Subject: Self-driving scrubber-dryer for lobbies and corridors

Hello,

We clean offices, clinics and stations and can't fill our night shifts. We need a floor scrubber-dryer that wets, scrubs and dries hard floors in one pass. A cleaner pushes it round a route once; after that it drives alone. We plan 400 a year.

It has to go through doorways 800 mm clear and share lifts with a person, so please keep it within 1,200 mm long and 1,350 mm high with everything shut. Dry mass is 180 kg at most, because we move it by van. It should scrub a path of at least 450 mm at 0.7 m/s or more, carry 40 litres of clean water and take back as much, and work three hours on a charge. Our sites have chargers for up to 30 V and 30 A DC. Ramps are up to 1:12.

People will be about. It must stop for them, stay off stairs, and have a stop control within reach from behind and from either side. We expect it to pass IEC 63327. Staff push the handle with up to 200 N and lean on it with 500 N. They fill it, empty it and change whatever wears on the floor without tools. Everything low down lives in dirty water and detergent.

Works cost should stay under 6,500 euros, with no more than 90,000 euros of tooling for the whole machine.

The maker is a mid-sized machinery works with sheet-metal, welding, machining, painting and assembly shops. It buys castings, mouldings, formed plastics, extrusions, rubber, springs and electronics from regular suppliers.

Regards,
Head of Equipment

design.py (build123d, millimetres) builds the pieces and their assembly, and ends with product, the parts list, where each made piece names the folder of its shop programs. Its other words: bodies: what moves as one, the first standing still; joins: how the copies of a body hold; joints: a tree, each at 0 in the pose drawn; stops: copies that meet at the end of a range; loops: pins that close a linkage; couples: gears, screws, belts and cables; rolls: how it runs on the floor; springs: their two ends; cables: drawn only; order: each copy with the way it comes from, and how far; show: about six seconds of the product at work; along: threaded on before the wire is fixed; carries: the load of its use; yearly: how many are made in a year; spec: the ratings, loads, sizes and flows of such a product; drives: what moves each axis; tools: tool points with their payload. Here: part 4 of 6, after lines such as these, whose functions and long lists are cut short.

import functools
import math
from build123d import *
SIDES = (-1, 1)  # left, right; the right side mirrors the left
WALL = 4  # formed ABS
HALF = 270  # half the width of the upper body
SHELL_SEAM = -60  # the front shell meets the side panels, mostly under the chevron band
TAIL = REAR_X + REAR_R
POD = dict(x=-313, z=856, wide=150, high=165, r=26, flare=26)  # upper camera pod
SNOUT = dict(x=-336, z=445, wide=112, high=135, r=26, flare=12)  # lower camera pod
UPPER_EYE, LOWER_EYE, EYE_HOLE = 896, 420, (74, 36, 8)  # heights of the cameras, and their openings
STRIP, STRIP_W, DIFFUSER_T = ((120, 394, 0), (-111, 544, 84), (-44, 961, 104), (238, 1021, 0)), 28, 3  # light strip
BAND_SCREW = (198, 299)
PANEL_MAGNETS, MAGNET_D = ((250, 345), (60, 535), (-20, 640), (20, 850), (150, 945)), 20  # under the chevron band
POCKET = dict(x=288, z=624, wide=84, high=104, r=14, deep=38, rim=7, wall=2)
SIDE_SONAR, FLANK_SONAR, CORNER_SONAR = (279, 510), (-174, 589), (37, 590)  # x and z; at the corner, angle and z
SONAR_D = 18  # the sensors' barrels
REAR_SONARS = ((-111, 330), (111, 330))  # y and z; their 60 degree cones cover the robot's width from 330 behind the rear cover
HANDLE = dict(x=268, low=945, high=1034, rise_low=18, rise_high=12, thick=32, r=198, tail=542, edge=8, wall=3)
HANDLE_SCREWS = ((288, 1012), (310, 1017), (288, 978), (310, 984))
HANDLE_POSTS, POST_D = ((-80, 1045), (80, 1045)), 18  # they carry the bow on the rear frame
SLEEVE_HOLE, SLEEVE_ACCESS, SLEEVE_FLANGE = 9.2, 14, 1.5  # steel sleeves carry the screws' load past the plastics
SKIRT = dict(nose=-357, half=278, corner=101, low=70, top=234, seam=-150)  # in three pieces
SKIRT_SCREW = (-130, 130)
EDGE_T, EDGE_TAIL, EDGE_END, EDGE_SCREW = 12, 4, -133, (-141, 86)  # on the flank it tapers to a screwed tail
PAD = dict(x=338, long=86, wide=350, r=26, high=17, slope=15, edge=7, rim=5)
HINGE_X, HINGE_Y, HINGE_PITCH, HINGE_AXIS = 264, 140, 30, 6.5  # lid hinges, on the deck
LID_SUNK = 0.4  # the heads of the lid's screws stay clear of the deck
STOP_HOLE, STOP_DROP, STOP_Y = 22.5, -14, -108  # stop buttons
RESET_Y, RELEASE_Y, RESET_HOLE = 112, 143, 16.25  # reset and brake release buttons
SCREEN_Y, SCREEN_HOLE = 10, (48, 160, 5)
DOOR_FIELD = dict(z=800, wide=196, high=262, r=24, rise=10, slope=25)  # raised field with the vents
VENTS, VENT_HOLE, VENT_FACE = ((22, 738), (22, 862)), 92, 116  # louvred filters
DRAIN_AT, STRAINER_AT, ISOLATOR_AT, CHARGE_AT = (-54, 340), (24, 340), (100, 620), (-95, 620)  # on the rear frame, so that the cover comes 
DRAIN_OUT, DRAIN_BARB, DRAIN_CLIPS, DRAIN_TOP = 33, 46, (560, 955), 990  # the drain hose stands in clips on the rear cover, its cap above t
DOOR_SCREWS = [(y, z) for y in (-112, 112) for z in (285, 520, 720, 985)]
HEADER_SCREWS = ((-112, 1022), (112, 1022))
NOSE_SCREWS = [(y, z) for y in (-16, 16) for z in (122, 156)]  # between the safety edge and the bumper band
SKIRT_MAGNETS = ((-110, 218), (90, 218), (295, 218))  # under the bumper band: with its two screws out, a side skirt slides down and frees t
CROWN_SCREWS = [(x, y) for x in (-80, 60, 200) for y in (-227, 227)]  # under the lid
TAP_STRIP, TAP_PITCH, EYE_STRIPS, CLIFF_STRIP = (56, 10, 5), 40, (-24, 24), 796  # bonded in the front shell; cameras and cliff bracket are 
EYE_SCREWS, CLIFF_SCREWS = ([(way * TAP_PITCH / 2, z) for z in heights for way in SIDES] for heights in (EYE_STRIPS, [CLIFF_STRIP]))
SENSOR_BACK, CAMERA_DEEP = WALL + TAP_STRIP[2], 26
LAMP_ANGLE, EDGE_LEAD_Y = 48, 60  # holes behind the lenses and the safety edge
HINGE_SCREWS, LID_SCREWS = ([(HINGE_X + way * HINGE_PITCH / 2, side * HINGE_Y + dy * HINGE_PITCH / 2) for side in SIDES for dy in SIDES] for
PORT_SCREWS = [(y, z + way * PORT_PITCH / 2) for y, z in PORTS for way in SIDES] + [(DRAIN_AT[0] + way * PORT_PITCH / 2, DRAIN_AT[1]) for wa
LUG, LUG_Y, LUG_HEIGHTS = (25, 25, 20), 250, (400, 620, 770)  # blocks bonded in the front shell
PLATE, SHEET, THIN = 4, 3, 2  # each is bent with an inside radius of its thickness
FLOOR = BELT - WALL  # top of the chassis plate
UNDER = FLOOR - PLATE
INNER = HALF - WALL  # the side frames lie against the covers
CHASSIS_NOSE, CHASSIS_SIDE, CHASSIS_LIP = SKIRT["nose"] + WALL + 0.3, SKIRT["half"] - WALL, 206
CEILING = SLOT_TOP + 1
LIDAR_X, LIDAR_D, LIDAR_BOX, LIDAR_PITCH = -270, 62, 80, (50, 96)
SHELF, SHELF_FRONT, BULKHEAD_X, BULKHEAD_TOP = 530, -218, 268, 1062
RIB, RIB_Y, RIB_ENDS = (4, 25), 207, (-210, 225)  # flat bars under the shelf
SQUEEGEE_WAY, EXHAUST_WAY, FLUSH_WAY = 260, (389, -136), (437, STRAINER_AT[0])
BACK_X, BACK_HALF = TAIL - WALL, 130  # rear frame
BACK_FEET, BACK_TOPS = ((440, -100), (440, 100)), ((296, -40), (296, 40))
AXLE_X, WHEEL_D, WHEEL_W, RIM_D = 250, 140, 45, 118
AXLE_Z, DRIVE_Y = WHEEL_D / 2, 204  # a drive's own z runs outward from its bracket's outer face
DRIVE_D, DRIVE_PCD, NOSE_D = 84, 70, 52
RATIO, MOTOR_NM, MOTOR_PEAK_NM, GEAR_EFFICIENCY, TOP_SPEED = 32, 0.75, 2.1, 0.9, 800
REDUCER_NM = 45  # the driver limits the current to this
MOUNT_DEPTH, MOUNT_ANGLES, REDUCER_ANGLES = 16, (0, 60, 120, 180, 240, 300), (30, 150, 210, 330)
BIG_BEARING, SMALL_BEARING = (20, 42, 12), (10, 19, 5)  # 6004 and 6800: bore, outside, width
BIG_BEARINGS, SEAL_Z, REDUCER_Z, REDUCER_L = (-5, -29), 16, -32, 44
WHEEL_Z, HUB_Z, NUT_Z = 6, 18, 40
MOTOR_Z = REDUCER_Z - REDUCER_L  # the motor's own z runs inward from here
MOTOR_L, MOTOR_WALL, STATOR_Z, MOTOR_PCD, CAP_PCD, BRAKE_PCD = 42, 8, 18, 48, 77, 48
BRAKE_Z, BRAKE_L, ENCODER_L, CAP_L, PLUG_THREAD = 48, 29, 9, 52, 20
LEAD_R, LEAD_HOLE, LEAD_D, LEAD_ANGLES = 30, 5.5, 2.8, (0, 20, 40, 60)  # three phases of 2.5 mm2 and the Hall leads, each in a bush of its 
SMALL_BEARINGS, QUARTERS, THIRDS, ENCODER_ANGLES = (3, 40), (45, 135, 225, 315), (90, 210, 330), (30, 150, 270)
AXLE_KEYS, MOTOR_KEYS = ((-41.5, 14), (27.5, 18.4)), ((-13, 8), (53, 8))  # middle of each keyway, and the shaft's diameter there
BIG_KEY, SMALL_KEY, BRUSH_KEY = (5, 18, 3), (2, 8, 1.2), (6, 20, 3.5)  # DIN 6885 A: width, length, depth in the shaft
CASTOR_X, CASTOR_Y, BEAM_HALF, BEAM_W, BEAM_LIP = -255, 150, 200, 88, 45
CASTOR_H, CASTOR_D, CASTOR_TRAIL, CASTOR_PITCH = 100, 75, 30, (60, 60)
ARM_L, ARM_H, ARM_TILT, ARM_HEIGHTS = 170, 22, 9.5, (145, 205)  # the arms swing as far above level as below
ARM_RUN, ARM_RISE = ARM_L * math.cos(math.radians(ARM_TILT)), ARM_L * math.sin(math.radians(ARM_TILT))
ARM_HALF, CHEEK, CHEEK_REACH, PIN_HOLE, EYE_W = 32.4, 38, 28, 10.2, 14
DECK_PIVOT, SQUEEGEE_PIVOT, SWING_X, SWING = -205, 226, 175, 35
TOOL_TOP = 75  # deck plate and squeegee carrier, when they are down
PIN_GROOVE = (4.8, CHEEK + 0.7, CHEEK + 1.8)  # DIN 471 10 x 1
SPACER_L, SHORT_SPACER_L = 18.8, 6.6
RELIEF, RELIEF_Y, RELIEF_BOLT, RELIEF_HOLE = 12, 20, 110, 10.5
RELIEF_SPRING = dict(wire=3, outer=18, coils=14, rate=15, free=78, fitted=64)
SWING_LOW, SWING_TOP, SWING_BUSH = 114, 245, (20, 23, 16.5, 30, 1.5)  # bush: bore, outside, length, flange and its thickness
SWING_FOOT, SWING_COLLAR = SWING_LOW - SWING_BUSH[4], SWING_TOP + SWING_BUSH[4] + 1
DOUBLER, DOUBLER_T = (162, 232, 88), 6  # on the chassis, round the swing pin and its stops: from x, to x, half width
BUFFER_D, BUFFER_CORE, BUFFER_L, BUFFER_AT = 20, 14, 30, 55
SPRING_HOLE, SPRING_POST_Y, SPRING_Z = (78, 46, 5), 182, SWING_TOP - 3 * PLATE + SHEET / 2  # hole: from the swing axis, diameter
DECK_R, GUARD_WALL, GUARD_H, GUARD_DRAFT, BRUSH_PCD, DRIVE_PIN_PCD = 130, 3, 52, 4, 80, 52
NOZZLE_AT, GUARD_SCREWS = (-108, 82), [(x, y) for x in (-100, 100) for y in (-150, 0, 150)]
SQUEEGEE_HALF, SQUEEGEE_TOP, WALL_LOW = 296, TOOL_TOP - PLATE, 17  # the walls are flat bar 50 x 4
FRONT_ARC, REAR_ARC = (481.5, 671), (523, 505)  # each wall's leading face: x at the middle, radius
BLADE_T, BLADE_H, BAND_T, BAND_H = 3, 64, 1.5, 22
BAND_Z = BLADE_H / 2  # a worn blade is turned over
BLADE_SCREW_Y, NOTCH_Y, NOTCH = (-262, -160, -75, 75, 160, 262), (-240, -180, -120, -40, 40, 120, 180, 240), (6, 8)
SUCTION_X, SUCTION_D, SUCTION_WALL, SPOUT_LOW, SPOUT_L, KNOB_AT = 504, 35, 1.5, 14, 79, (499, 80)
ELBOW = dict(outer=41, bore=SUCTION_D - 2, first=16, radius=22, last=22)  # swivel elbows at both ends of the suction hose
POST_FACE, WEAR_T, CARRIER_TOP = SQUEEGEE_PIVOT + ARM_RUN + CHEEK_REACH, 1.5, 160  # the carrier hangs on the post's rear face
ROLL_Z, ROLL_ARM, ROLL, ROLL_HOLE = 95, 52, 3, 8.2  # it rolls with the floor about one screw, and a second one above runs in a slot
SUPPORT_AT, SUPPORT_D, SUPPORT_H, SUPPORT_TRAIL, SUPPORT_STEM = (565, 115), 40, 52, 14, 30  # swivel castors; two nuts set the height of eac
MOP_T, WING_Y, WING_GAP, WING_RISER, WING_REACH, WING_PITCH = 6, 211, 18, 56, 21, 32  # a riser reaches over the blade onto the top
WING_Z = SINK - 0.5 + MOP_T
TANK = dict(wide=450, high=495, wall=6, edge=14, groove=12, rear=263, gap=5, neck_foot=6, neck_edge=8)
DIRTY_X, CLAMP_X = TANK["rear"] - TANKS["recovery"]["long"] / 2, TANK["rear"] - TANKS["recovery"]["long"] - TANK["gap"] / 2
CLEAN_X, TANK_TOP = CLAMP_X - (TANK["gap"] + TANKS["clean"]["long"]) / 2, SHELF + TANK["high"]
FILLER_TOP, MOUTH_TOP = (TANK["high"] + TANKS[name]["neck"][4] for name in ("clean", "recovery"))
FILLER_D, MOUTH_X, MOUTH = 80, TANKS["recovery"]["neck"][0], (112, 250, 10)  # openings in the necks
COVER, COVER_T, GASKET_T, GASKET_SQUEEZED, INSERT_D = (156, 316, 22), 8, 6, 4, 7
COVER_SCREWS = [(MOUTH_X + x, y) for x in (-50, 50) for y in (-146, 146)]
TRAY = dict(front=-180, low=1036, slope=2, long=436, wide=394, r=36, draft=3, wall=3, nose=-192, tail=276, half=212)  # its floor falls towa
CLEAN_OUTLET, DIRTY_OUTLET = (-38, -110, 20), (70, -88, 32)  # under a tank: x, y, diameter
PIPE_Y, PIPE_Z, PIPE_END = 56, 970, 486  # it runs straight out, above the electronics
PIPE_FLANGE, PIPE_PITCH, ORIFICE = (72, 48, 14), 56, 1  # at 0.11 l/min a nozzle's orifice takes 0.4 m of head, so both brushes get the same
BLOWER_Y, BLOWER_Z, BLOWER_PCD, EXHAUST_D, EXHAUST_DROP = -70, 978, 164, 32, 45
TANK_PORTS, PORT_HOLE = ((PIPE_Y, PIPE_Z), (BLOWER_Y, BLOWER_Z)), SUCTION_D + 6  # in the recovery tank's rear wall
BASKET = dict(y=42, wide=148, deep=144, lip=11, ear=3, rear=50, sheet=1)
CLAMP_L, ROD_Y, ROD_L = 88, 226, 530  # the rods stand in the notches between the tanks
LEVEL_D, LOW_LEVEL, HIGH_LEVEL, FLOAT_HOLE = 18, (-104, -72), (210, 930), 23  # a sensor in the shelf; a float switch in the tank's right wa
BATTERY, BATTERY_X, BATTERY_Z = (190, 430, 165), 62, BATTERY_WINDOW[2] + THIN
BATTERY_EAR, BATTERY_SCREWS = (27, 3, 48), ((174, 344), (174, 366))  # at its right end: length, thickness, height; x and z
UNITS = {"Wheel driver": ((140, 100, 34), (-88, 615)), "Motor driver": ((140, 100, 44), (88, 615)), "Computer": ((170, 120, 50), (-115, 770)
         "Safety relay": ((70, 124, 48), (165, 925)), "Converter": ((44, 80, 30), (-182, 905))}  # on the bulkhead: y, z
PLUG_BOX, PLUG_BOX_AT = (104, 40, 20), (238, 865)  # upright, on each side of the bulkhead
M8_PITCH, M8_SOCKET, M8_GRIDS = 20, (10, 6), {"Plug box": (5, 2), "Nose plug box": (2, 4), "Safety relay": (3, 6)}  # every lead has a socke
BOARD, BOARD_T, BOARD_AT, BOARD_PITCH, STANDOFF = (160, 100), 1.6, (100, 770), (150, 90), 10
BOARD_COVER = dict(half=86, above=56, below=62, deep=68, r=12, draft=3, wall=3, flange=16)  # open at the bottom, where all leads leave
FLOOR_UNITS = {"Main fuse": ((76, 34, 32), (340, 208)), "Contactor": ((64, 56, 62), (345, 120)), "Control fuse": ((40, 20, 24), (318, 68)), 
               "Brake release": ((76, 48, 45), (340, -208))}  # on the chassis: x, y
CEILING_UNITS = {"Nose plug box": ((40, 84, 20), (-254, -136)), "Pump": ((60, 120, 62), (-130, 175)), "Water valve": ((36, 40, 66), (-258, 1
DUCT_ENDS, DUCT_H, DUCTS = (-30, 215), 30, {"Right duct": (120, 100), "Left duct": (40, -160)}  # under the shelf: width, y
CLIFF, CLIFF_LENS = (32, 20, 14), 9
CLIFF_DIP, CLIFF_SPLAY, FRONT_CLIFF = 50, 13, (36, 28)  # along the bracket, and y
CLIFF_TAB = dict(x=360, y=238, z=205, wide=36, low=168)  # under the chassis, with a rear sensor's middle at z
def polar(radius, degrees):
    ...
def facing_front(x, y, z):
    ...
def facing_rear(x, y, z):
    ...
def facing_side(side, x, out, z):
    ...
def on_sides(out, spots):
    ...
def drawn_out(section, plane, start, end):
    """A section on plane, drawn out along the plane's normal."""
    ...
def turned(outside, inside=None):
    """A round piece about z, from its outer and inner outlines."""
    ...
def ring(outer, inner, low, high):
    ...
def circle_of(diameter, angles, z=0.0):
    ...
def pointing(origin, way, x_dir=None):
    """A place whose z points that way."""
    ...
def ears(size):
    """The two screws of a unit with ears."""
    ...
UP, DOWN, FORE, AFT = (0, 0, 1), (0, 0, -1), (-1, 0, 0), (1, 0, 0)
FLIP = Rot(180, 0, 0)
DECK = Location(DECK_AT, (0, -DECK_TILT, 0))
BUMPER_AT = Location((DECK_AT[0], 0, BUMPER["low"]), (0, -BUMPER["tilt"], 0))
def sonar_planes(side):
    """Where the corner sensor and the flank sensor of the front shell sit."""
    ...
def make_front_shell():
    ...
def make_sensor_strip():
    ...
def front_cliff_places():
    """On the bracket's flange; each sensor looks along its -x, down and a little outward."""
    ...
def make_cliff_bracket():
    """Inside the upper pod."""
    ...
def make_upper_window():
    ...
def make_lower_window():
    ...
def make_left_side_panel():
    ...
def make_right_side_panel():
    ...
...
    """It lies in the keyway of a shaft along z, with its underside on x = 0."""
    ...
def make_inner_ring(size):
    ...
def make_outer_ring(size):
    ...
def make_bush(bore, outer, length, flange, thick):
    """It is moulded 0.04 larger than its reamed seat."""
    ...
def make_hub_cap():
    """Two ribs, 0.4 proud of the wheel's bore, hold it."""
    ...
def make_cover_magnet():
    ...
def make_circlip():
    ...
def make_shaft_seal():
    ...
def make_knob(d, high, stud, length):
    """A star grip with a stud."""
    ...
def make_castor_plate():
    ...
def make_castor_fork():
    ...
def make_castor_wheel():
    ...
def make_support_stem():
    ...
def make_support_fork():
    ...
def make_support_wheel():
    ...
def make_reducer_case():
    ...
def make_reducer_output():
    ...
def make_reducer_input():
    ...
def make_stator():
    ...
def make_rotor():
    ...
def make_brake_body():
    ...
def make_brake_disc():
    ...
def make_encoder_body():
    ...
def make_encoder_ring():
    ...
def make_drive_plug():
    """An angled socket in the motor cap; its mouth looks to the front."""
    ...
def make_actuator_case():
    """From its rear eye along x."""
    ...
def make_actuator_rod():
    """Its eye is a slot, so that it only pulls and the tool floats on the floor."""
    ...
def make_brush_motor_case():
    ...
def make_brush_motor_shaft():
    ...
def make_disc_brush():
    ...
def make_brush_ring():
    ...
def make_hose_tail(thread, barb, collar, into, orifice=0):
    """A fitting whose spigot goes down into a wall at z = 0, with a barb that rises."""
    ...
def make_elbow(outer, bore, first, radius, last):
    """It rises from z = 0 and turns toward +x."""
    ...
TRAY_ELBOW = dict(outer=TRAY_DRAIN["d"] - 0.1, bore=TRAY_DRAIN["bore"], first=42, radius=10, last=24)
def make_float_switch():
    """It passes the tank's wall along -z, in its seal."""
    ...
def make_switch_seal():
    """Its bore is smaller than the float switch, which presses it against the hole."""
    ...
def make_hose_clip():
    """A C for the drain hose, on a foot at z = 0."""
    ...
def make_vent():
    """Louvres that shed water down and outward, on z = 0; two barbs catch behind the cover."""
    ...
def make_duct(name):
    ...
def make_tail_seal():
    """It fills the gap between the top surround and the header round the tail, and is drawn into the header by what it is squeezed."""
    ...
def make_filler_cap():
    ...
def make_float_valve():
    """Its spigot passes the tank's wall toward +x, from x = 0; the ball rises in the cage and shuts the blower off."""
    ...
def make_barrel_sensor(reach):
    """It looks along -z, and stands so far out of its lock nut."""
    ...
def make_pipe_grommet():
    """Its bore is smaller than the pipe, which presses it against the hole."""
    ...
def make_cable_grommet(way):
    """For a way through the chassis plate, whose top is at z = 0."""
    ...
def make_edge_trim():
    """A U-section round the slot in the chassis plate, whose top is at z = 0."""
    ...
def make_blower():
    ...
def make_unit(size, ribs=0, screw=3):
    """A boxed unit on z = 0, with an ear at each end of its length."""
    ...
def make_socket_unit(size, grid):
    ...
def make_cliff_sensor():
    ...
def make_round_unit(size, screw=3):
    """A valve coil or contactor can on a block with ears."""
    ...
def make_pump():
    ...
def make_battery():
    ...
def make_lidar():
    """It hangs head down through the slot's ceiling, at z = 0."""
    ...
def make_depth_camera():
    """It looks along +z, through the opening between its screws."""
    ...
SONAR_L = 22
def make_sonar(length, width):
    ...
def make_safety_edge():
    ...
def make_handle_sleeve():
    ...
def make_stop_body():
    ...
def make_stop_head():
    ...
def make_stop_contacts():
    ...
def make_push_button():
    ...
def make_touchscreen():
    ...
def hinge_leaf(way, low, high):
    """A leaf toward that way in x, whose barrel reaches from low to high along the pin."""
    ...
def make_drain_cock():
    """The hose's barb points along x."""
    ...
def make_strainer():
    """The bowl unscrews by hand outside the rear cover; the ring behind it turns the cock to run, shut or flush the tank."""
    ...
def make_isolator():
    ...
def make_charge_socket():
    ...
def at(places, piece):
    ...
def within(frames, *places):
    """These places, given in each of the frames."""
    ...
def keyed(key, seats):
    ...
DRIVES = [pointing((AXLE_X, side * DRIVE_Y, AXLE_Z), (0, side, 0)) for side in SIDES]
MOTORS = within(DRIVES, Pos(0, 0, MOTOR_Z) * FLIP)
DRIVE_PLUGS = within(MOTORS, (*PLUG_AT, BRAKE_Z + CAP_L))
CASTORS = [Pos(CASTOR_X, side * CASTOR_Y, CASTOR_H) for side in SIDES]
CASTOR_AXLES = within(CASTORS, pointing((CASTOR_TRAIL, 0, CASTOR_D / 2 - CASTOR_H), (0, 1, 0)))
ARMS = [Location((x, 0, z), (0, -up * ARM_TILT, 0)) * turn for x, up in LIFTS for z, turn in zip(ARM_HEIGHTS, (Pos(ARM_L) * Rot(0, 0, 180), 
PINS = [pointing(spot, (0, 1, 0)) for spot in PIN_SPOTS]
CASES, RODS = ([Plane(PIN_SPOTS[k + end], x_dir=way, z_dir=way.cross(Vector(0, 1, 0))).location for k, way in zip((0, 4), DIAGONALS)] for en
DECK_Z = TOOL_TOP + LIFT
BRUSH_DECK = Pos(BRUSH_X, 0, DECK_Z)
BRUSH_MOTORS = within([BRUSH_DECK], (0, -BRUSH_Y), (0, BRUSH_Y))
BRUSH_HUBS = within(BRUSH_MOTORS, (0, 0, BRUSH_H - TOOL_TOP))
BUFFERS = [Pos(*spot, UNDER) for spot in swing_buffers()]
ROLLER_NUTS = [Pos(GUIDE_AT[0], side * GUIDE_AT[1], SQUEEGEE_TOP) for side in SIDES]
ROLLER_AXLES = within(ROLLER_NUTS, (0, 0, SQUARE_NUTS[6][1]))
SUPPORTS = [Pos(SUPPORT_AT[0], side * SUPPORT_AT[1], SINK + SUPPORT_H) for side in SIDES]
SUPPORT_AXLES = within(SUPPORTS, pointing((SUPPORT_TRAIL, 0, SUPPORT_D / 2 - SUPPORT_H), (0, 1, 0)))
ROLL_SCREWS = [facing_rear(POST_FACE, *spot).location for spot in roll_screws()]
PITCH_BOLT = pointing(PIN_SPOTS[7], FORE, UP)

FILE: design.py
RELIEF_BOLTS = [pointing((SQUEEGEE_PIVOT, side * RELIEF_Y, ARM_HEIGHTS[1]), AFT, UP) for side in SIDES]
RELIEF_SEATS, RELIEF_ENDS = (within(RELIEF_BOLTS, Pos(0, 0, -CHEEK_REACH - z) * FLIP) for z in (0, RELIEF_SPRING["fitted"]))
SPRINGS = [pointing((SWING_X + SPRING_HOLE[0], side * SPRING_ENDS[0], SPRING_Z), (0, side, 0), UP) for side in SIDES]
LOW_ELBOW = Pos(SUCTION_X, 0, SPOUT_LOW + SPOUT_L - ELBOW["first"]) * Rot(0, 0, 60)
HIGH_ELBOW = facing_rear(PIPE_END - ELBOW["first"], PIPE_Y, PIPE_Z).location * Rot(0, 0, -65)
BAFFLES = [Plane((front + rear) / 2 + Vector(0, 0, (SQUEEGEE_TOP - PLATE + WALL_LOW) / 2), x_dir=rear - front, z_dir=(rear - front).cross(Vector(UP))) for front, rear in map(baffle_ends, SIDES)]
WING_SCREWS = [place for side in SIDES for place in wing_screws(side)]
BLADE_SCREWS = [arc_plane(arc, out, y, BAND_Z, way) for arc, out, way in ((FRONT_ARC, -BLADE_T - BAND_T, -1), (REAR_ARC, PLATE + BLADE_T + BAND_T, 1)) for y in BLADE_SCREW_Y]
CLEAN, DIRTY = Pos(CLEAN_X, 0, SHELF), Pos(DIRTY_X, 0, SHELF)
DIRTY_TOP, DIRTY_REAR = DIRTY * Pos(0, 0, MOUTH_TOP), TANK["rear"]
PANEL_X = BULKHEAD_X + SHEET
ON_BULKHEAD = {name: facing_rear(PANEL_X, *spot).location for name, (_, spot) in UNITS.items()}
ON_FLOOR = {name: Pos(*spot, FLOOR) for name, (_, spot) in FLOOR_UNITS.items()}
PLUG_BOXES = [facing_rear(PANEL_X, side * PLUG_BOX_AT[0], PLUG_BOX_AT[1]).location * Rot(0, 0, 90) for side in SIDES]
BACK_SONARS = [facing_front(BACK_X - PLATE, *spot) for spot in REAR_SONARS]
ON_CEILING = {name: Pos(*spot, CEILING + SHEET) for name, (_, spot) in CEILING_UNITS.items()}
CLIFF_TABS = [facing(CLIFF_TAB["x"] - PLATE / 2, side * CLIFF_TAB["y"], CLIFF_TAB["z"]) for side, facing in zip(SIDES, (facing_front, facing_rear))]
CLIFF_SENSORS = front_cliff_places() + [pointing((CLIFF_TAB["x"], side * CLIFF_TAB["y"], CLIFF_TAB["z"]), AFT, (0, *polar(1, 90 + side * CLIFF_SPLAY))) for side in SIDES]
BLOWER, BOARD_PLACE = facing_rear(PANEL_X, BLOWER_Y, BLOWER_Z).location, facing_rear(PANEL_X + STANDOFF, *BOARD_AT).location
EYES = [facing_front(pod["x"], 0, z).location for pod, z in ((POD, UPPER_EYE), (SNOUT, LOWER_EYE))]
POCKETS = [Plane((POCKET["x"], side * HALF, POCKET["z"]), x_dir=(side, 0, 0), z_dir=(0, -side, 0)).location for side in SIDES]
STOPS = [DECK * Pos(PAD["x"], STOP_Y, PAD["high"])] + within(POCKETS, Pos(0, STOP_DROP, POCKET["deep"] - POCKET["wall"]) * FLIP)
HINGES = within([DECK], *[(HINGE_X, side * HINGE_Y, WALL) for side in SIDES])
LUGS = [Plane((SHELL_SEAM, side * INNER, z), x_dir=(0, side, 0), z_dir=FORE) for side in SIDES for z in LUG_HEIGHTS]
FLOAT_SWITCH = DIRTY * float_switch_plane().location
TRAY_OUTLET = TRAY_AT * tray_drain().offset(-2 * TRAY["wall"]).location
HANDLE_SLEEVES = [plane.offset(-HANDLE["thick"] - WALL) for plane in handle_fixings()]
BUTTONS = within([DECK], *[(PAD["x"], y, PAD["high"]) for y in (RESET_Y, RELEASE_Y)])
LAMPS = [lamp_plane(side, LAMP_ANGLE) for side in SIDES]
STRIP_PLACES = [Plane.XZ.offset(HALF), Plane.XZ.offset(-HALF - 1.8)]
DIFFUSER_PLACES = [Plane.XZ.offset(HALF + 1.8), Plane.XZ.offset(-HALF - 1.8 - DIFFUSER_T)]

WELD_NUTS = {  # name: (thread, the pieces that share them, places); they give a full thread where the sheet is thinner than the screw
    "Castor nut": (8, "Castor beam", [Pos(CASTOR_X + x, y, CASTOR_H + PLATE) for x, y in castor_screws()]),
    "Chassis nut": (6, "Chassis plate", [Pos(*spot, FLOOR) for spot in spring_posts()]),
    "Rear frame nut": (6, "Rear frame", [Pos(*spot, FLOOR + PLATE) for spot in BACK_FEET] + [facing_front(BACK_X - PLATE, *spot) for spot in HANDLE_POSTS]),
    "Battery nut": (6, "Battery tray", [facing_side(1, x, BATTERY[1] / 2 - THIN, z).reverse() for x, z in BATTERY_SCREWS]),
    "Shelf nut": (6, "Tank shelf", [Pos(CLAMP_X, side * ROD_Y, SHELF - SHEET) * FLIP for side in SIDES]),
    "Stay nut": (5, "Chassis plate", [plane.reverse() for plane in on_sides(CHASSIS_SIDE - PLATE, [SKIRT_SCREW])]),
    "Handle nut": (6, "Left side frame, Right side frame", [plane.reverse() for plane in on_sides(INNER - SHEET, HANDLE_SCREWS)]),
    "Chevron nut": (5, "Left side frame, Right side frame", [plane.reverse() for plane in on_sides(INNER - SHEET, [BAND_SCREW])]),
    "Bulkhead nut": (6, "Bulkhead", [Pos(*spot, BULKHEAD_TOP - SHEET) * FLIP for spot in BACK_TOPS]),
    "Knob nut": (8, "Squeegee top", [Pos(KNOB_AT[0], side * KNOB_AT[1], SQUEEGEE_TOP - PLATE) * FLIP for side in SIDES]),
    "Roller nut": (6, "Squeegee top", ROLLER_NUTS),
    "Riser nut": (5, "Squeegee top", within(WING_SCREWS, Pos(0, 0, -PLATE) * FLIP)),
    "Post nut": (6, "Carrier post", within(ROLL_SCREWS, Pos(0, 0, -PLATE) * FLIP)),
}
SCREWS = {  # name: (standard, places); all are bought with a locking patch
    "Castor screw": ("ISO7380 M8x16", [Pos(CASTOR_X + x, y, CASTOR_H - 2.5) * FLIP for x, y in castor_screws()]),
    "Reducer screw": ("ISO4762 M5x30", within(DRIVES, *circle_of(DRIVE_PCD, REDUCER_ANGLES, -PLATE - 6))),
    "Motor screw": ("ISO4762 M4x16", within(MOTORS, *circle_of(MOTOR_PCD, QUARTERS, MOTOR_WALL))),
    "Brake screw": ("ISO4762 M3x35", within(MOTORS, *circle_of(BRAKE_PCD, THIRDS, BRAKE_Z + BRAKE_L))),
    "Encoder screw": ("ISO7380 M3x14", within(MOTORS, *circle_of(BRAKE_PCD, ENCODER_ANGLES, BRAKE_Z + BRAKE_L + ENCODER_L))),
    "Motor cap screw": ("ISO4762 M4x16", within(MOTORS, *circle_of(CAP_PCD, QUARTERS, BRAKE_Z + 4))),
    "Drive screw": ("ISO4762 M6x16", on_sides(DRIVE_Y, [(AXLE_X + x, AXLE_Z + z) for x, z in mount_screws()])),
    "Brush motor screw": ("ISO7380 M6x16", within(BRUSH_MOTORS, *[Pos(*spot) * FLIP for spot in circle_of(BRUSH_PCD, QUARTERS, -PLATE)])),
    "Guard screw": ("ISO7380 M4x8", within([BRUSH_DECK], *[Pos(*spot, -PLATE - GUARD_WALL) * FLIP for spot in GUARD_SCREWS])),
    "End screw": ("ISO7380 M8x16", within(BRUSH_HUBS + [Pos(SWING_X, 0, SWING_FOOT)], FLIP * Pos(0, 0, 2))),
    "Buffer screw": ("ISO4762 M8x50", within(BUFFERS, FLIP * Pos(0, 0, BUFFER_L))),
    "Battery screw": ("ISO4762 M6x12", [facing_side(1, x, BATTERY[1] / 2 + BATTERY_EAR[1], z) for x, z in BATTERY_SCREWS]),
    "Floor unit screw": ("ISO7380 M4x8", [Pos(*spot, FLOOR + 2) for spot in unit_screws(FLOOR_UNITS)]),
    "Ceiling unit screw": ("ISO7380 M3x6", [Pos(*spot, CEILING + SHEET + 2) for spot in unit_screws(CEILING_UNITS) + lidar_screws()]),
    "Cliff sensor screw": ("ISO7380 M4x8", within(CLIFF_SENSORS, *[(*spot, 2) for spot in ears(CLIFF)])),
    "Cliff bracket screw": ("ISO4762 M3x8", [facing_rear(POD["x"] + SENSOR_BACK + PLATE, *spot) for spot in CLIFF_SCREWS]),
    "Bulkhead unit screw": ("ISO7380 M3x6", [facing_rear(PANEL_X + 2, *spot) for spot in unit_screws(UNITS) + plug_box_screws()]),
    "Board screw": ("ISO7380 M3x6", [facing_rear(PANEL_X + STANDOFF + BOARD_T, *spot) for spot in board_screws()]),
    "Board cover screw": ("ISO7380 M3x8", [facing_rear(PANEL_X + BOARD_COVER["wall"], *spot) for spot in board_cover_screws()]),
    "Pipe screw": ("ISO4762 M3x6", [facing_rear(PANEL_X + THIN, *spot) for spot in pipe_screws()]),
    "Rear frame screw": ("ISO7380 M6x14", [Pos(*spot, UNDER) * FLIP for spot in BACK_FEET] + [Pos(*spot, BULKHEAD_TOP + PLATE) for spot in BACK_TOPS]),
    "Skirt screw": ("ISO10642 M4x10", [facing_front(SKIRT["nose"], *spot) for spot in NOSE_SCREWS]),
    "Skirt stay screw": ("ISO7380 M5x16", on_sides(SKIRT["half"], [SKIRT_SCREW])),
    "Edge screw": ("ISO7380 M4x12", on_sides(SKIRT["half"] + EDGE_TAIL, [EDGE_SCREW])),
    "Bumper screw": ("ISO10642 M4x10", [BUMPER_AT * place for side in SIDES for place in band_screws(side)]),
    "Camera screw": ("ISO4762 M3x30", within(EYES, *[Pos(*spot, -SENSOR_BACK - CAMERA_DEEP) * FLIP for spot in EYE_SCREWS])),
    "Chevron screw": ("ISO7380 M5x16", on_sides(HALF + WALL, [BAND_SCREW])),
    "Handle screw": ("ISO4762 M6x20", [plane.offset(WALL + HANDLE["wall"] + SLEEVE_FLANGE) for plane in HANDLE_SLEEVES[:-2]]),
    "Bow screw": ("ISO4762 M6x60", [plane.offset(WALL + HANDLE["wall"] + SLEEVE_FLANGE) for plane in HANDLE_SLEEVES[-2:]]),
    "Rear cover screw": ("ISO7380 M4x10", [facing_rear(TAIL, *spot) for spot in (*HEADER_SCREWS, *DOOR_SCREWS)]),
    "Port screw": ("ISO7380 M4x8", [facing_rear(BACK_X + 2, *spot) for spot in PORT_SCREWS]),
    "Surround screw": ("ISO10642 M4x10", within([DECK], *CROWN_SCREWS)),
    "Hinge screw": ("ISO10642 M5x20", within([DECK], *[(*spot, WALL + 6) for spot in HINGE_SCREWS])),
    "Lid screw": ("ISO10642 M5x10", within([DECK], *[Pos(*spot, LID_SUNK) * FLIP for spot in LID_SCREWS])),
}


def screws(name):
    standard, places = SCREWS[name]
    return at(places, make_screw(standard))


def weld_nuts(name):
    d, _, places = WELD_NUTS[name]
    return at(places, make_weld_nut(d))


if __name__ == "__main__":
    assembly = Compound(children=[
        make_chassis_plate(),  # Chassis plate-1
        *at([Pos(AXLE_X, side * DRIVE_Y, AXLE_Z) * Rot(0, 0, 90 + 90 * side) for side in SIDES], make_wheel_bracket()),  # Wheel bracket
        *at(CLIFF_TABS, make_cliff_tab()),  # Cliff tab
        Pos(CASTOR_X) * make_castor_beam(),  # Castor beam-1
        Pos(0, 0, CASTOR_H + 2 * PLATE) * make_nose_plate(),  # Nose plate-1
        Pos(0, 0, FLOOR + DOUBLER_T) * make_swing_doubler(),  # Swing doubler-1
        Pos(DECK_PIVOT) * make_deck_hanger(),  # Deck hanger-1
        make_slot_liner(),  # Slot liner-1
        make_slot_ceiling(),  # Slot ceiling-1
        make_left_side_frame(),  # Left side frame-1
        make_right_side_frame(),  # Right side frame-1
        make_battery_tray(),  # Battery tray-1
        make_tank_shelf(),  # Tank shelf-1
        *at([Pos(0, side * RIB_Y, SHELF - SHEET - RIB[1] / 2) for side in SIDES], make_shelf_rib()),  # Shelf rib
        make_bulkhead(),  # Bulkhead-1
        DECK * make_left_top_rail(),  # Left top rail-1
        DECK * make_right_top_rail(),  # Right top rail-1
        make_rear_frame(),  # Rear frame-1
        *at([Pos(*spot, FLOOR) for spot in way_spots("nose", "actuator", "wheel", "cliff") + [FLUSH_WAY]], make_cable_grommet("wheel")),  # Small grommet
        *at([Pos(*spot, FLOOR) for spot in way_spots("brush") + [EXHAUST_WAY]], make_cable_grommet("brush")),  # Large grommet
        Pos(SQUEEGEE_WAY, 0, FLOOR) * make_edge_trim(),  # Edge trim-1
        Pos(0, DUCTS["Right duct"][1], SHELF - SHEET) * make_duct("Right duct"),  # Right duct-1
        Pos(0, DUCTS["Left duct"][1], SHELF - SHEET) * make_duct("Left duct"),  # Left duct-1

        *at(CASTORS, make_castor_plate()),  # Castor plate
        *at(CASTORS, make_castor_fork()),  # Castor fork
        *at(CASTOR_AXLES, make_castor_wheel()),  # Castor wheel

        *at(DRIVES, make_hub_housing()),  # Hub housing
        *at(DRIVES, make_wheel_axle()),  # Wheel axle
        *at(within(DRIVES, *[(0, 0, z) for z in BIG_BEARINGS]), make_inner_ring(BIG_BEARING)),  # Axle bearing inner ring
        *at(within(DRIVES, *[(0, 0, z) for z in BIG_BEARINGS]), make_outer_ring(BIG_BEARING)),  # Axle bearing outer ring
        *at(within(DRIVES, (0, 0, SEAL_Z)), make_shaft_seal()),  # Axle seal
        *at(within(DRIVES, *keyed(BIG_KEY, AXLE_KEYS)), make_key(BIG_KEY)),  # Axle key
        *at(DRIVES, make_wheel()),  # Wheel
        *at(within(DRIVES, (0, 0, WHEEL_Z + WHEEL_W / 2)), make_tyre()),  # Tyre
        *at(within(DRIVES, (0, 0, NUT_Z)), ring(24, 13, 0, 2.5)),  # Nut washer
        *at(within(DRIVES, (0, 0, NUT_Z + 2.5)), make_nut(12, 18, 6)),  # Shaft nut
        *at(DRIVES, make_hub_cap()),  # Hub cap
        *at(DRIVES, make_reducer_case()),  # Reducer case
        *at(DRIVES, make_reducer_output()),  # Reducer output
        *at(within(DRIVES, (0, 0, MOTOR_Z)), make_reducer_input()),  # Reducer input
        *at(MOTORS, make_motor_housing()),  # Motor housing
        *at(MOTORS, make_stator()),  # Stator
        *at(MOTORS, make_rotor()),  # Rotor
        *at(MOTORS, make_motor_shaft()),  # Motor shaft
        *at(within(MOTORS, *[(0, 0, z) for z in SMALL_BEARINGS]), make_inner_ring(SMALL_BEARING)),  # Motor bearing inner ring
        *at(within(MOTORS, *[(0, 0, z) for z in SMALL_BEARINGS]), make_outer_ring(SMALL_BEARING)),  # Motor bearing outer ring
        *at(within(MOTORS, *keyed(SMALL_KEY, MOTOR_KEYS)), make_key(SMALL_KEY)),  # Motor key
        *at(MOTORS, make_motor_end_plate()),  # Motor end plate
        *at(within(MOTORS, *circle_of(2 * LEAD_R, LEAD_ANGLES)), ring(LEAD_HOLE, LEAD_HOLE - 1.5, MOTOR_L - 2, BRAKE_Z)),  # Lead bush
        *at(MOTORS, make_brake_body()),  # Brake body

        *at(MOTORS, make_brake_disc()),  # Brake disc
        *at(MOTORS, make_encoder_body()),  # Encoder body
        *at(MOTORS, make_encoder_ring()),  # Encoder ring
        *at(MOTORS, make_motor_cap()),  # Motor cap
        *at(DRIVE_PLUGS, make_drive_plug()),  # Drive plug

        *at(ARMS, make_lift_arm()),  # Lift arm
        *at(within(ARMS, *[pointing((x, side * ARM_HALF, 0), (0, side, 0)) for x in (0, ARM_L) for side in SIDES]), make_bush(10, 12, 7, 18, 1)),  # Arm bush
        *at(PINS, make_arm_pin()),  # Arm pin
        *at(within(PINS, (0, 0, PIN_GROOVE[1] + 0.05)), make_circlip()),  # Pin circlip
        *at(within([PINS[k] for k in (1, 2, 6)], (0, 0, -EYE_W / 2 - 0.2 - SPACER_L), (0, 0, EYE_W / 2 + 0.2)), make_pin_spacer()),  # Pin spacer
        *at(within([PINS[5]], (0, 0, -EYE_W / 2 - 0.2 - SHORT_SPACER_L), (0, 0, EYE_W / 2 + 0.2)), make_short_spacer()),  # Short spacer
        *at(RELIEF_BOLTS, make_eye_bolt(RELIEF_BOLT)),  # Relief bolt
        *at(RELIEF_SEATS, make_relief_spring()),  # Relief spring
        *at(RELIEF_ENDS, ring(20, 10.5, 0, 2)),  # Relief washer
        *at(within(RELIEF_ENDS, (0, 0, 2)), make_nut(10, 16, 8.4, 3)),  # Relief nut
        *at(CASES, make_actuator_case()),  # Actuator case
        *at(RODS, make_actuator_rod()),  # Actuator rod

        BRUSH_DECK * make_deck_plate(),  # Deck plate-1
        Pos(DECK_PIVOT + ARM_RUN, 0, DECK_Z) * make_tool_post(),  # Tool post-1
        BRUSH_DECK * Pos(0, 0, -PLATE) * make_splash_guard(),  # Splash guard-1
        *at(BRUSH_MOTORS, make_brush_motor_case()),  # Brush motor case
        *at(BRUSH_MOTORS, make_brush_motor_shaft()),  # Brush motor shaft
        *at(within(BRUSH_MOTORS, *keyed(BRUSH_KEY, [(-19, 20)])), make_key(BRUSH_KEY)),  # Brush key
        *at(BRUSH_HUBS, make_brush_hub()),  # Brush hub
        *at(within(BRUSH_HUBS, *circle_of(DRIVE_PIN_PCD, THIRDS, -10)), turned([(3.5, 20), (4, 19), (4, 1), (3.5, 0)])),  # Drive pin
        *at(within(BRUSH_HUBS, *circle_of(DRIVE_PIN_PCD, [a + 60 for a in THIRDS])), turned([(6, 5), (6, 0)])),  # Brush magnet
        *at(within(BRUSH_HUBS + [Pos(SWING_X, 0, SWING_FOOT)], FLIP), ring(24, 8.4, 0, 2)),  # End washer
        *at(within(BRUSH_MOTORS, (0, 0, -TOOL_TOP)), make_disc_brush()),  # Disc brush
        *at(within(BRUSH_MOTORS, (0, 0, -TOOL_TOP)), make_brush_ring()),  # Brush ring
        *at([Pos(NOZZLE_AT[0], side * NOZZLE_AT[1], DECK_Z) for side in SIDES], make_hose_tail(10, 8, 15, 8, ORIFICE)),  # Water nozzle

        Pos(SWING_X) * make_swing_pin(),  # Swing pin-1
        Pos(SWING_X, 0, FLOOR + DOUBLER_T) * make_plain_nut(12),  # Swing nut-1
        Pos(SWING_X) * make_swing_bracket(),  # Swing bracket-1
        Pos(SWING_X, 0, SPRING_Z) * make_spring_bar(),  # Spring bar-1
        *at([Pos(*spot, UNDER) for spot in spring_posts()], make_spring_post()),  # Spring post
        *at(SPRINGS, make_centring_spring()),  # Centring spring
        *at([Pos(SWING_X, 0, SWING_TOP), Pos(SWING_X, 0, SWING_LOW) * FLIP], make_bush(*SWING_BUSH)),  # Swing bush
        *at(BUFFERS, ring(BUFFER_CORE, 8.2, -BUFFER_L, 0)),  # Buffer core
        *at(BUFFERS, ring(BUFFER_D, BUFFER_CORE, 1 - BUFFER_L, -1)),  # Swing buffer
        *at(within(BUFFERS, (0, 0, PLATE + DOUBLER_T)), make_nut(8, *NUTS[8], 2.4)),  # Buffer nut
        make_squeegee_carrier(),  # Squeegee carrier-1
        Pos(SQUEEGEE_PIVOT + ARM_RUN, 0, TOOL_TOP) * make_carrier_post(),  # Carrier post-1
        facing_rear(POST_FACE, 0, ROLL_Z + ROLL_ARM / 2).location * make_wear_plate(),  # Wear plate-1
        *at(ROLL_SCREWS, make_shoulder_screw(6)),  # Roll screw
        PITCH_BOLT * make_eye_bolt(50),  # Pitch bolt-1
        *at(within([PITCH_BOLT], (0, 0, PLATE - CHEEK_REACH), Pos(0, 0, -CHEEK_REACH) * FLIP), make_nut(10, 16, 5)),  # Pitch nut
        make_squeegee_top(),  # Squeegee top-1
        make_squeegee_front_wall(),  # Squeegee front wall-1
        make_squeegee_rear_wall(),  # Squeegee rear wall-1
        *at(BAFFLES, make_end_baffle()),  # End baffle
        Pos(SUCTION_X, 0, SPOUT_LOW) * make_suction_spout(),  # Suction spout-1
        make_front_blade(),  # Front blade-1
        make_rear_blade(),  # Rear blade-1
        make_front_band(),  # Front band-1
        make_rear_band(),  # Rear band-1
        make_left_wing(),  # Left wing-1
        make_right_wing(),  # Right wing-1
        *at(BLADE_SCREWS, make_thumb_screw()),  # Blade screw
        *at(within([Pos(0, 0, WING_Z - MOP_T / 2)], Pos(), FLIP), make_mop_pad()),  # Mop pad
        *at(within(ROLLER_AXLES, (0, 0, 0.3)), make_roller()),  # Roller
        *at(ROLLER_AXLES, make_roller_screw()),  # Roller screw
        *at(SUPPORTS, make_support_stem()),  # Support stem
        *at(SUPPORTS, make_support_fork()),  # Support fork
        *at(SUPPORT_AXLES, make_support_wheel()),  # Support wheel
        *at([Pos(SUPPORT_AT[0], side * SUPPORT_AT[1], z) for z in (SQUEEGEE_TOP - PLATE - 5, SQUEEGEE_TOP) for side in SIDES], make_nut(10, 16, 5)),  # Support nut
        *at([LOW_ELBOW, HIGH_ELBOW], make_elbow(**ELBOW)),  # Hose elbow
        *at([Pos(KNOB_AT[0], side * KNOB_AT[1], TOOL_TOP) for side in SIDES], make_knob(40, 26, 8, 16)),  # Squeegee knob

        CLEAN * make_clean_tank(),  # Clean tank-1
        DIRTY * make_recovery_tank(),  # Recovery tank-1
        CLEAN * Pos(*CLEAN_OUTLET[:2]) * FLIP * make_hose_tail(CLEAN_OUTLET[2], 13, CLEAN_OUTLET[2] + 16, TANK["wall"]),  # Clean outlet-1
        DIRTY * Pos(*DIRTY_OUTLET[:2]) * FLIP * make_hose_tail(DIRTY_OUTLET[2], 25, DIRTY_OUTLET[2] + 16, TANK["wall"]),  # Drain outlet-1
        CLEAN * Pos(0, 0, FILLER_TOP) * make_filler_cap(),  # Filler cap-1
        *at(within([DIRTY_TOP], *COVER_SCREWS), turned([(INSERT_D / 2, 0), (INSERT_D / 2, -8), (3, -9)], [(2.5, 0), (2.5, -7), (0, -7), (0, -9)])),  # Tank insert
        DIRTY_TOP * Pos(0, 0, GASKET_SQUEEZED - GASKET_T) * make_tank_gasket(),  # Tank gasket-1
        TRAY_AT * Pos(CLEAN_X, 0, TRAY["wall"]) * make_filler_gasket(),  # Filler gasket-1
        TRAY_AT * Pos(DIRTY_X, 0, TRAY["wall"]) * make_mouth_gasket(),  # Mouth gasket-1
        TRAY_AT * make_spill_tray(),  # Spill tray-1
        TRAY_OUTLET * make_elbow(**TRAY_ELBOW),  # Tray elbow-1
        DIRTY_TOP * Pos(0, 0, GASKET_SQUEEZED) * make_tank_cover(),  # Tank cover-1
        *at(within([DIRTY_TOP], *[(*spot, GASKET_SQUEEZED + COVER_T) for spot in COVER_SCREWS]), make_knob(25, 16, 5, 18)),  # Cover knob
        DIRTY_TOP * Pos(MOUTH_X, BASKET["y"]) * make_debris_basket(),  # Debris basket-1
        Pos(DIRTY_REAR - TANK["wall"], BLOWER_Y, BLOWER_Z) * make_float_valve(),  # Float valve-1
        *at([facing_rear(DIRTY_REAR, *spot) for spot in TANK_PORTS] + [BLOWER * FLIP, facing_rear(BACK_X, PIPE_Y, PIPE_Z)], make_pipe_grommet()),  # Pipe grommet
        Pos(0, PIPE_Y, PIPE_Z) * make_suction_pipe(),  # Suction pipe-1
        facing_rear(PANEL_X, PIPE_Y, PIPE_Z).location * make_pipe_flange(),  # Pipe flange-1
        Pos(CLAMP_X, 0, TANK_TOP) * make_tank_clamp(),  # Tank clamp-1
        *at([Pos(CLAMP_X, side * ROD_Y, TANK_TOP + 18) for side in SIDES], turned([(3, 0), (3, -ROD_L)])),  # Tank rod
        *at([Pos(CLAMP_X, side * ROD_Y, TANK_TOP + PLATE) for side in SIDES], make_nut(6, *NUTS[6], 1.8)),  # Tank nut
        Pos(*LOW_LEVEL, SHELF - SHEET) * FLIP * make_barrel_sensor(SHEET - 0.1),  # Level sensor-1
        FLOAT_SWITCH * make_float_switch(),  # Float switch-1
        FLOAT_SWITCH * make_switch_seal(),  # Switch seal-1
        BLOWER * make_blower(),  # Blower-1
        *at([facing_rear(BULKHEAD_X, *spot) for spot in blower_studs()], turned([(1.9, 16), (2.5, 15.4), (2.5, 0)])),  # Blower stud
        *at([facing_rear(PANEL_X + 4, *spot) for spot in blower_studs()], make_nut(5, *NUTS[5], 1.5)),  # Blower nut
        facing_rear(BACK_X, *STRAINER_AT).location * make_strainer(),  # Strainer-1
        ON_CEILING["Pump"] * make_pump(),  # Pump-1
        ON_CEILING["Water valve"] * make_round_unit(CEILING_UNITS["Water valve"][0]),  # Water valve-1

        Pos(BATTERY_X, 0, BATTERY_Z) * make_battery(),  # Battery-1
        ON_FLOOR["Main fuse"] * make_unit(FLOOR_UNITS["Main fuse"][0], screw=4),  # Main fuse-1
        ON_FLOOR["Control fuse"] * make_unit(FLOOR_UNITS["Control fuse"][0], screw=4),  # Control fuse-1
        ON_FLOOR["Precharge"] * make_unit(FLOOR_UNITS["Precharge"][0], screw=4),  # Precharge-1
        ON_FLOOR["Contactor"] * make_round_unit(FLOOR_UNITS["Contactor"][0], screw=4),  # Contactor-1
        ON_FLOOR["Brake release"] * make_unit(FLOOR_UNITS["Brake release"][0], screw=4),  # Brake release-1
        ON_BULKHEAD["Wheel driver"] * make_unit(UNITS["Wheel driver"][0], 12),  # Wheel driver-1
        ON_BULKHEAD["Motor driver"] * make_unit(UNITS["Motor driver"][0], 12),  # Motor driver-1
        ON_BULKHEAD["Computer"] * make_unit(UNITS["Computer"][0], 16),  # Computer-1
        ON_BULKHEAD["Safety relay"] * make_socket_unit(UNITS["Safety relay"][0], M8_GRIDS["Safety relay"]),  # Safety relay-1
        ON_BULKHEAD["Converter"] * make_unit(UNITS["Converter"][0], 4),  # Converter-1
        *at(PLUG_BOXES, make_socket_unit(PLUG_BOX, M8_GRIDS["Plug box"])),  # Plug box
        ON_CEILING["Nose plug box"] * make_socket_unit(CEILING_UNITS["Nose plug box"][0], M8_GRIDS["Nose plug box"]),  # Nose plug box-1
        facing_rear(PANEL_X, *BOARD_AT).location * make_board_cover(),  # Board cover-1
        BOARD_PLACE * make_controller_board(),  # Controller board-1
        *at([facing_rear(PANEL_X, *spot) for spot in board_screws()], turned([(2.75, STANDOFF), (2.75, 0), (1.5, 0), (1.5, -5)], [(1.5, STANDOFF), (1.5, 3), (0, 3), (0, -5)])),  # Board standoff
        Pos(LIDAR_X, 0, CEILING + SHEET) * make_lidar(),  # Lidar-1
        *at(within(EYES, *[(0, z, -WALL) for z in EYE_STRIPS]) + [facing_front(POD["x"] + WALL, 0, CLIFF_STRIP)], make_sensor_strip()),  # Sensor strip
        *at(within(EYES, (0, 0, -SENSOR_BACK)), make_depth_camera()),  # Depth camera
        *at(CLIFF_SENSORS, make_cliff_sensor()),  # Cliff sensor
        make_cliff_bracket(),  # Cliff bracket-1
        *at([sonar_planes(side)[0] for side in SIDES], make_sonar(34, 28)),  # Corner sonar
        *at([sonar_planes(side)[1] for side in SIDES], make_sonar(52, 28)),  # Flank sonar
        *at(on_sides(HALF, [SIDE_SONAR]), make_sonar(50, 26)),  # Side sonar
        *at(BACK_SONARS, make_barrel_sensor(PLATE + WALL + 1)),  # Rear sonar
        *at(LAMPS, turned([(SONAR_D / 2 - 0.05, -0.6), (SONAR_D / 2 - 0.05, -SONAR_L)])),  # Corner lamp
        *at(STRIP_PLACES, drawn_out(strip_outline(10), Plane.XY, 0, 1.8)),  # Light strip
        make_safety_edge(),  # Safety edge-1
        *screws("Edge screw"),  # Edge screw
        *at(STOPS, make_stop_body()),  # Stop body
        *at(STOPS, make_stop_head()),  # Stop head
        *at([stop * Pos(0, 0, -wall) for stop, wall in zip(STOPS, (WALL, POCKET["wall"], POCKET["wall"]))], ring(29, 22, -6, 0)),  # Stop nut
        *at(STOPS, make_stop_contacts()),  # Stop contacts
        BUTTONS[0] * make_push_button(),  # Reset button-1
        BUTTONS[1] * make_push_button(),  # Release button-1
        *at(within(BUTTONS, Pos(0, 0, -WALL) * FLIP), make_nut(16, 19, 3)),  # Reset nut
        DECK * Pos(PAD["x"], SCREEN_Y, PAD["high"]) * make_touchscreen(),  # Touchscreen-1
        facing_rear(BACK_X, *DRAIN_AT).location * Rot(0, 0, 90) * make_drain_cock(),  # Drain cock-1
        *at([facing_rear(TAIL, DRAIN_AT[0], z) for z in DRAIN_CLIPS], make_hose_clip()),  # Hose clip
        Pos(BACK_X + DRAIN_OUT, DRAIN_AT[0], DRAIN_TOP) * turned([(15, 5), (18, 2), (18, DRAIN_CLIPS[1] + 8 - DRAIN_TOP)], [(0, 0), (15, 0), (15, DRAIN_CLIPS[1] + 8 - DRAIN_TOP)]),  # Drain cap-1
        facing_rear(BACK_X, *ISOLATOR_AT).location * make_isolator(),  # Isolator-1
        facing_rear(BACK_X, *CHARGE_AT).location * make_charge_socket(),  # Charge socket-1

        make_front_skirt(),  # Front skirt-1
        make_left_side_skirt(),  # Left side skirt-1
        make_right_side_skirt(),  # Right side skirt-1
        *at(on_sides(CHASSIS_SIDE, SKIRT_MAGNETS), make_cover_magnet()),  # Skirt magnet
        make_left_lamp_lens(),  # Left lamp lens-1
        make_right_lamp_lens(),  # Right lamp lens-1
        BUMPER_AT * make_left_bumper_band(),  # Left bumper band-1
        BUMPER_AT * make_right_bumper_band(),  # Right bumper band-1
        make_front_shell(),  # Front shell-1
        *at(LUGS, make_shell_lug()),  # Shell lug
        *at([facing_rear(SHELL_SEAM + SHEET, side * LUG_Y, z) for side in SIDES for z in LUG_HEIGHTS], make_tapping_screw(16)),  # Lug screw
        facing_front(POD["x"], 0, POD["z"]).location * make_upper_window(),  # Upper window-1
        EYES[1] * make_lower_window(),  # Lower window-1
        make_left_side_panel(),  # Left side panel-1
        make_right_side_panel(),  # Right side panel-1
        *at(on_sides(INNER, PANEL_MAGNETS), make_cover_magnet()),  # Panel magnet
        *at(POCKETS, make_side_pocket()),  # Side pocket
        make_left_chevron_band(),  # Left chevron band-1
        make_right_chevron_band(),  # Right chevron band-1
        *at(DIFFUSER_PLACES, make_light_diffuser()),  # Light diffuser
        make_rear_cover(),  # Rear cover-1
        *at([facing_rear(TAIL + DOOR_FIELD["rise"], *spot) for spot in VENTS], make_vent()),  # Vent
        make_rear_header(),  # Rear header-1
        make_rear_hood(),  # Rear hood-1
        make_handle(),  # Handle-1
        *at(HANDLE_SLEEVES, make_handle_sleeve()),  # Handle sleeve
        *at([facing_rear(BACK_X, *spot) for spot in HANDLE_POSTS], make_handle_post()),  # Handle post
        DECK * make_top_surround(),  # Top surround-1
        make_tail_seal(),  # Tail seal-1
        DECK * make_rear_pad(),  # Rear pad-1
        DECK * make_lid(),  # Lid-1
        *at(HINGES, hinge_leaf(1, -25, 6)),  # Hinge fixed leaf
        *at(HINGES, hinge_leaf(-1, 6.2, 25)),  # Hinge moving leaf
        *at(within(HINGES, (HINGE_PITCH / 2, 0, -2 * WALL)), make_hinge_plate()),  # Hinge plate

        *weld_nuts("Castor nut"),  # Castor nut
        *weld_nuts("Chassis nut"),  # Chassis nut
        *weld_nuts("Rear frame nut"),  # Rear frame nut
        *weld_nuts("Battery nut"),  # Battery nut
        *weld_nuts("Shelf nut"),  # Shelf nut
        *weld_nuts("Stay nut"),  # Stay nut
        *weld_nuts("Handle nut"),  # Handle nut
        *weld_nuts("Chevron nut"),  # Chevron nut
        *weld_nuts("Bulkhead nut"),  # Bulkhead nut
        *weld_nuts("Knob nut"),  # Knob nut
        *weld_nuts("Roller nut"),  # Roller nut
        *weld_nuts("Riser nut"),  # Riser nut
        *weld_nuts("Post nut"),  # Post nut
        *screws("Castor screw"),  # Castor screw
        *screws("Reducer screw"),  # Reducer screw
        *screws("Motor screw"),  # Motor screw
        *screws("Brake screw"),  # Brake screw
        *screws("Encoder screw"),  # Encoder screw
        *screws("Motor cap screw"),  # Motor cap screw
        *screws("Drive screw"),  # Drive screw
        *screws("Brush motor screw"),  # Brush motor screw
        *screws("Guard screw"),  # Guard screw
        *screws("End screw"),  # End screw
        *screws("Buffer screw"),  # Buffer screw
        *at(within(WING_SCREWS, (0, 0, SHEET)), make_wing_screw()),  # Wing screw
        *screws("Battery screw"),  # Battery screw
        *screws("Floor unit screw"),  # Floor unit screw
        *screws("Ceiling unit screw"),  # Ceiling unit screw
        *screws("Cliff sensor screw"),  # Cliff sensor screw
        *screws("Cliff bracket screw"),  # Cliff bracket screw
        *screws("Bulkhead unit screw"),  # Bulkhead unit screw
        *screws("Board screw"),  # Board screw
        *screws("Board cover screw"),  # Board cover screw
        *screws("Pipe screw"),  # Pipe screw
        *screws("Rear frame screw"),  # Rear frame screw
        *screws("Skirt screw"),  # Skirt screw
        *screws("Skirt stay screw"),  # Skirt stay screw
        *screws("Bumper screw"),  # Bumper screw
        *screws("Camera screw"),  # Camera screw
        *screws("Chevron screw"),  # Chevron screw
        *screws("Handle screw"),  # Handle screw
        *screws("Bow screw"),  # Bow screw
        *screws("Rear cover screw"),  # Rear cover screw
        *screws("Port screw"),  # Port screw
        *screws("Surround screw"),  # Surround screw
        *screws("Hinge screw"),  # Hinge screw
        *screws("Lid screw"),  # Lid screw
    ])


# ================================================================ the product
STEEL, STAINLESS, ALUMINIUM = "mild steel S235", "stainless steel 304", "aluminium 6061-T6"
BLACK, SILVER, SLATE, NIGHT, ORANGE = "#17181b paint", "#b0b2c0 paint", "#474d5d paint", "#1b1d23 plastic", "#e0912f paint"
MADE = [  # material, finish, pieces
    (STEEL, BLACK, "Chassis plate, Swing doubler, Wheel bracket, Cliff tab, Castor beam, Nose plate, Deck hanger, Slot liner, Slot ceiling, Left side frame, Right side frame, Tank shelf, Shelf rib, Bulkhead, Left top rail, Right top rail, Rear frame, Tank clamp, Battery tray, Cliff bracket"),
    (ALUMINIUM, BLACK, "Hub housing, Motor housing, Motor cap"),  # painted outside only
    (ALUMINIUM, "aluminium", "Hinge plate, Sensor strip"),
    (ALUMINIUM, "black anodised", "Handle post"),
    ("alloy steel 42CrMo4", "steel", "Wheel axle"),
    ("steel C45", "steel", "Motor shaft"),
    ("steel C45", "nickel", "Motor end plate"),
    (ALUMINIUM, "white paint", "Wheel"),
    ("rubber NR", "#e4e6ec rubber", "Tyre"),
    ("acetal (POM)", "white plastic", "Pin spacer, Short spacer, Wear plate"),
    ("acetal (POM)", "#e89a35 plastic", "Roller"),
    ("stainless steel 303", "stainless steel", "Arm pin, Swing pin"),
    (STAINLESS, "stainless steel", "Lift arm, Tool post, Deck plate, Brush hub, Swing bracket, Spring bar, Front band, Rear band, Debris basket, Suction pipe, Pipe flange"),
    (STAINLESS, ORANGE, "Squeegee carrier, Carrier post, Squeegee top, Squeegee front wall, Squeegee rear wall, End baffle, Suction spout"),
    (STAINLESS, "#d9cbbd paint", "Left wing, Right wing"),
    ("rubber NR", "#c9852f rubber", "Front blade, Rear blade"),
    ("felt", "#c9b8a8 felt", "Mop pad"),
    ("HDPE", "#8fb4d6 plastic", "Clean tank"),
    ("HDPE", "#70757d plastic", "Recovery tank"),
    ("HDPE", NIGHT, "Handle"),
    ("foam", "black rubber", "Tank gasket, Filler gasket, Mouth gasket"),  # closed-cell EPDM
    ("acrylic", "clear", "Tank cover"),
    ("acrylic", "#14151a plastic", "Upper window, Lower window"),  # black to the eye, clear to infrared
    ("acrylic", "#fbfdff plastic", "Light diffuser"),
    ("acrylic", "#d5dae0 plastic", "Left lamp lens, Right lamp lens"),
    ("ABS", SILVER, "Front shell, Left side panel, Right side panel, Side pocket, Rear cover"),
    ("ABS", "#9fa2ae paint", "Left bumper band, Right bumper band"),
    ("ABS", SLATE, "Left chevron band, Right chevron band, Rear header, Rear hood"),
    ("ABS", "#373b46 plastic", "Front skirt, Left side skirt, Right side skirt"),
    ("ABS", NIGHT, "Top surround, Rear pad, Lid, Splash guard, Shell lug, Spill tray, Board cover"),
    ("FR4", "green", "Controller board"),
]

def unit(name, material, finish, grams, threads=()):
    return {"bought": name, "material": material, "finish": finish, "grams": grams, **({"threads": list(threads)} if threads else {})}


def thread(d, pitch, start, z, male=False):
    """A thread along z, from start to the height z."""
    return {"male": male, "d": d, "pitch": pitch, "from": list(start), "to": [start[0], start[1], z]}


def weld_nut(d, material, finish):
    grams, pitch = {5: (2, 0.8), 6: (2.8, 1), 8: (7.4, 1.25)}[d]
    return unit(f"square weld nut DIN 928 M{d}", material, finish, grams, [thread(d, pitch, (0, 0, 0), SQUARE_NUTS[d][1])])


CASTOR = "stainless plate castor with a 75 mm polyurethane wheel, 100 high, 75 kg"
SUPPORT = "stainless swivel castor with a 40 mm polyurethane wheel, 52 high, stem M10 x 30, 25 kg"
REDUCER = f"planetary reducer 84 mm, two stages, {RATIO}:1, {REDUCER_NM} N m, keyed hollow output, case painted"
MOTOR = "frameless torque motor 70 x 10, bore 40, 0.75 N m, Hall sensors, 24 V winding, 270 W"
BRAKE = "power-off holding brake 1 N m, 24 V 9 W, keyed 8 mm hub"
ENCODER = "magnetic kit encoder 56 x 9, bore 8, 4096 steps"
ACTUATOR = "electric linear actuator 24 V, 750 N, 3.5 mm/s, stroke 25, self-locking, with end switches"
BRUSH_MOTOR = "brushless planetary gear motor 24 V 180 W, 18:1, 170 rpm, 8 N m, sealed output"
BRUSH = "disc brush 254 mm, nylon bristles, with a steel ring for a magnetic hub"
STOP = "low emergency stop button, 22 mm hole, 28 mm head, twist release, 2 NC"
HINGE = "constant-torque friction hinge 2 N m, 50 mm, one leaf tapped M5"
BUFFER = "rubber stop 20 x 30, bonded to a steel sleeve for M8"
SONAR = "ultrasonic sensor 24 V, 40 kHz, RS485"
BOUGHT = {
    **{name: {"bought": standard, "material": STAINLESS, "finish": "stainless steel"} for name, (standard, _) in SCREWS.items()},
    **{name: weld_nut(d, *((STAINLESS, ORANGE) if holder in ("Squeegee top", "Carrier post") else (STEEL, BLACK))) for name, (d, holder, _) in WELD_NUTS.items()},
    "Axle bearing inner ring": {"bought": "BEARING 6004"}, "Axle bearing outer ring": {"bought": "BEARING 6004"},
    "Motor bearing inner ring": {"bought": "BEARING 6800"}, "Motor bearing outer ring": {"bought": "BEARING 6800"},
    "Nut washer": {"bought": "ISO7089 M12"}, "Shaft nut": {"bought": "ISO4035 M12"},
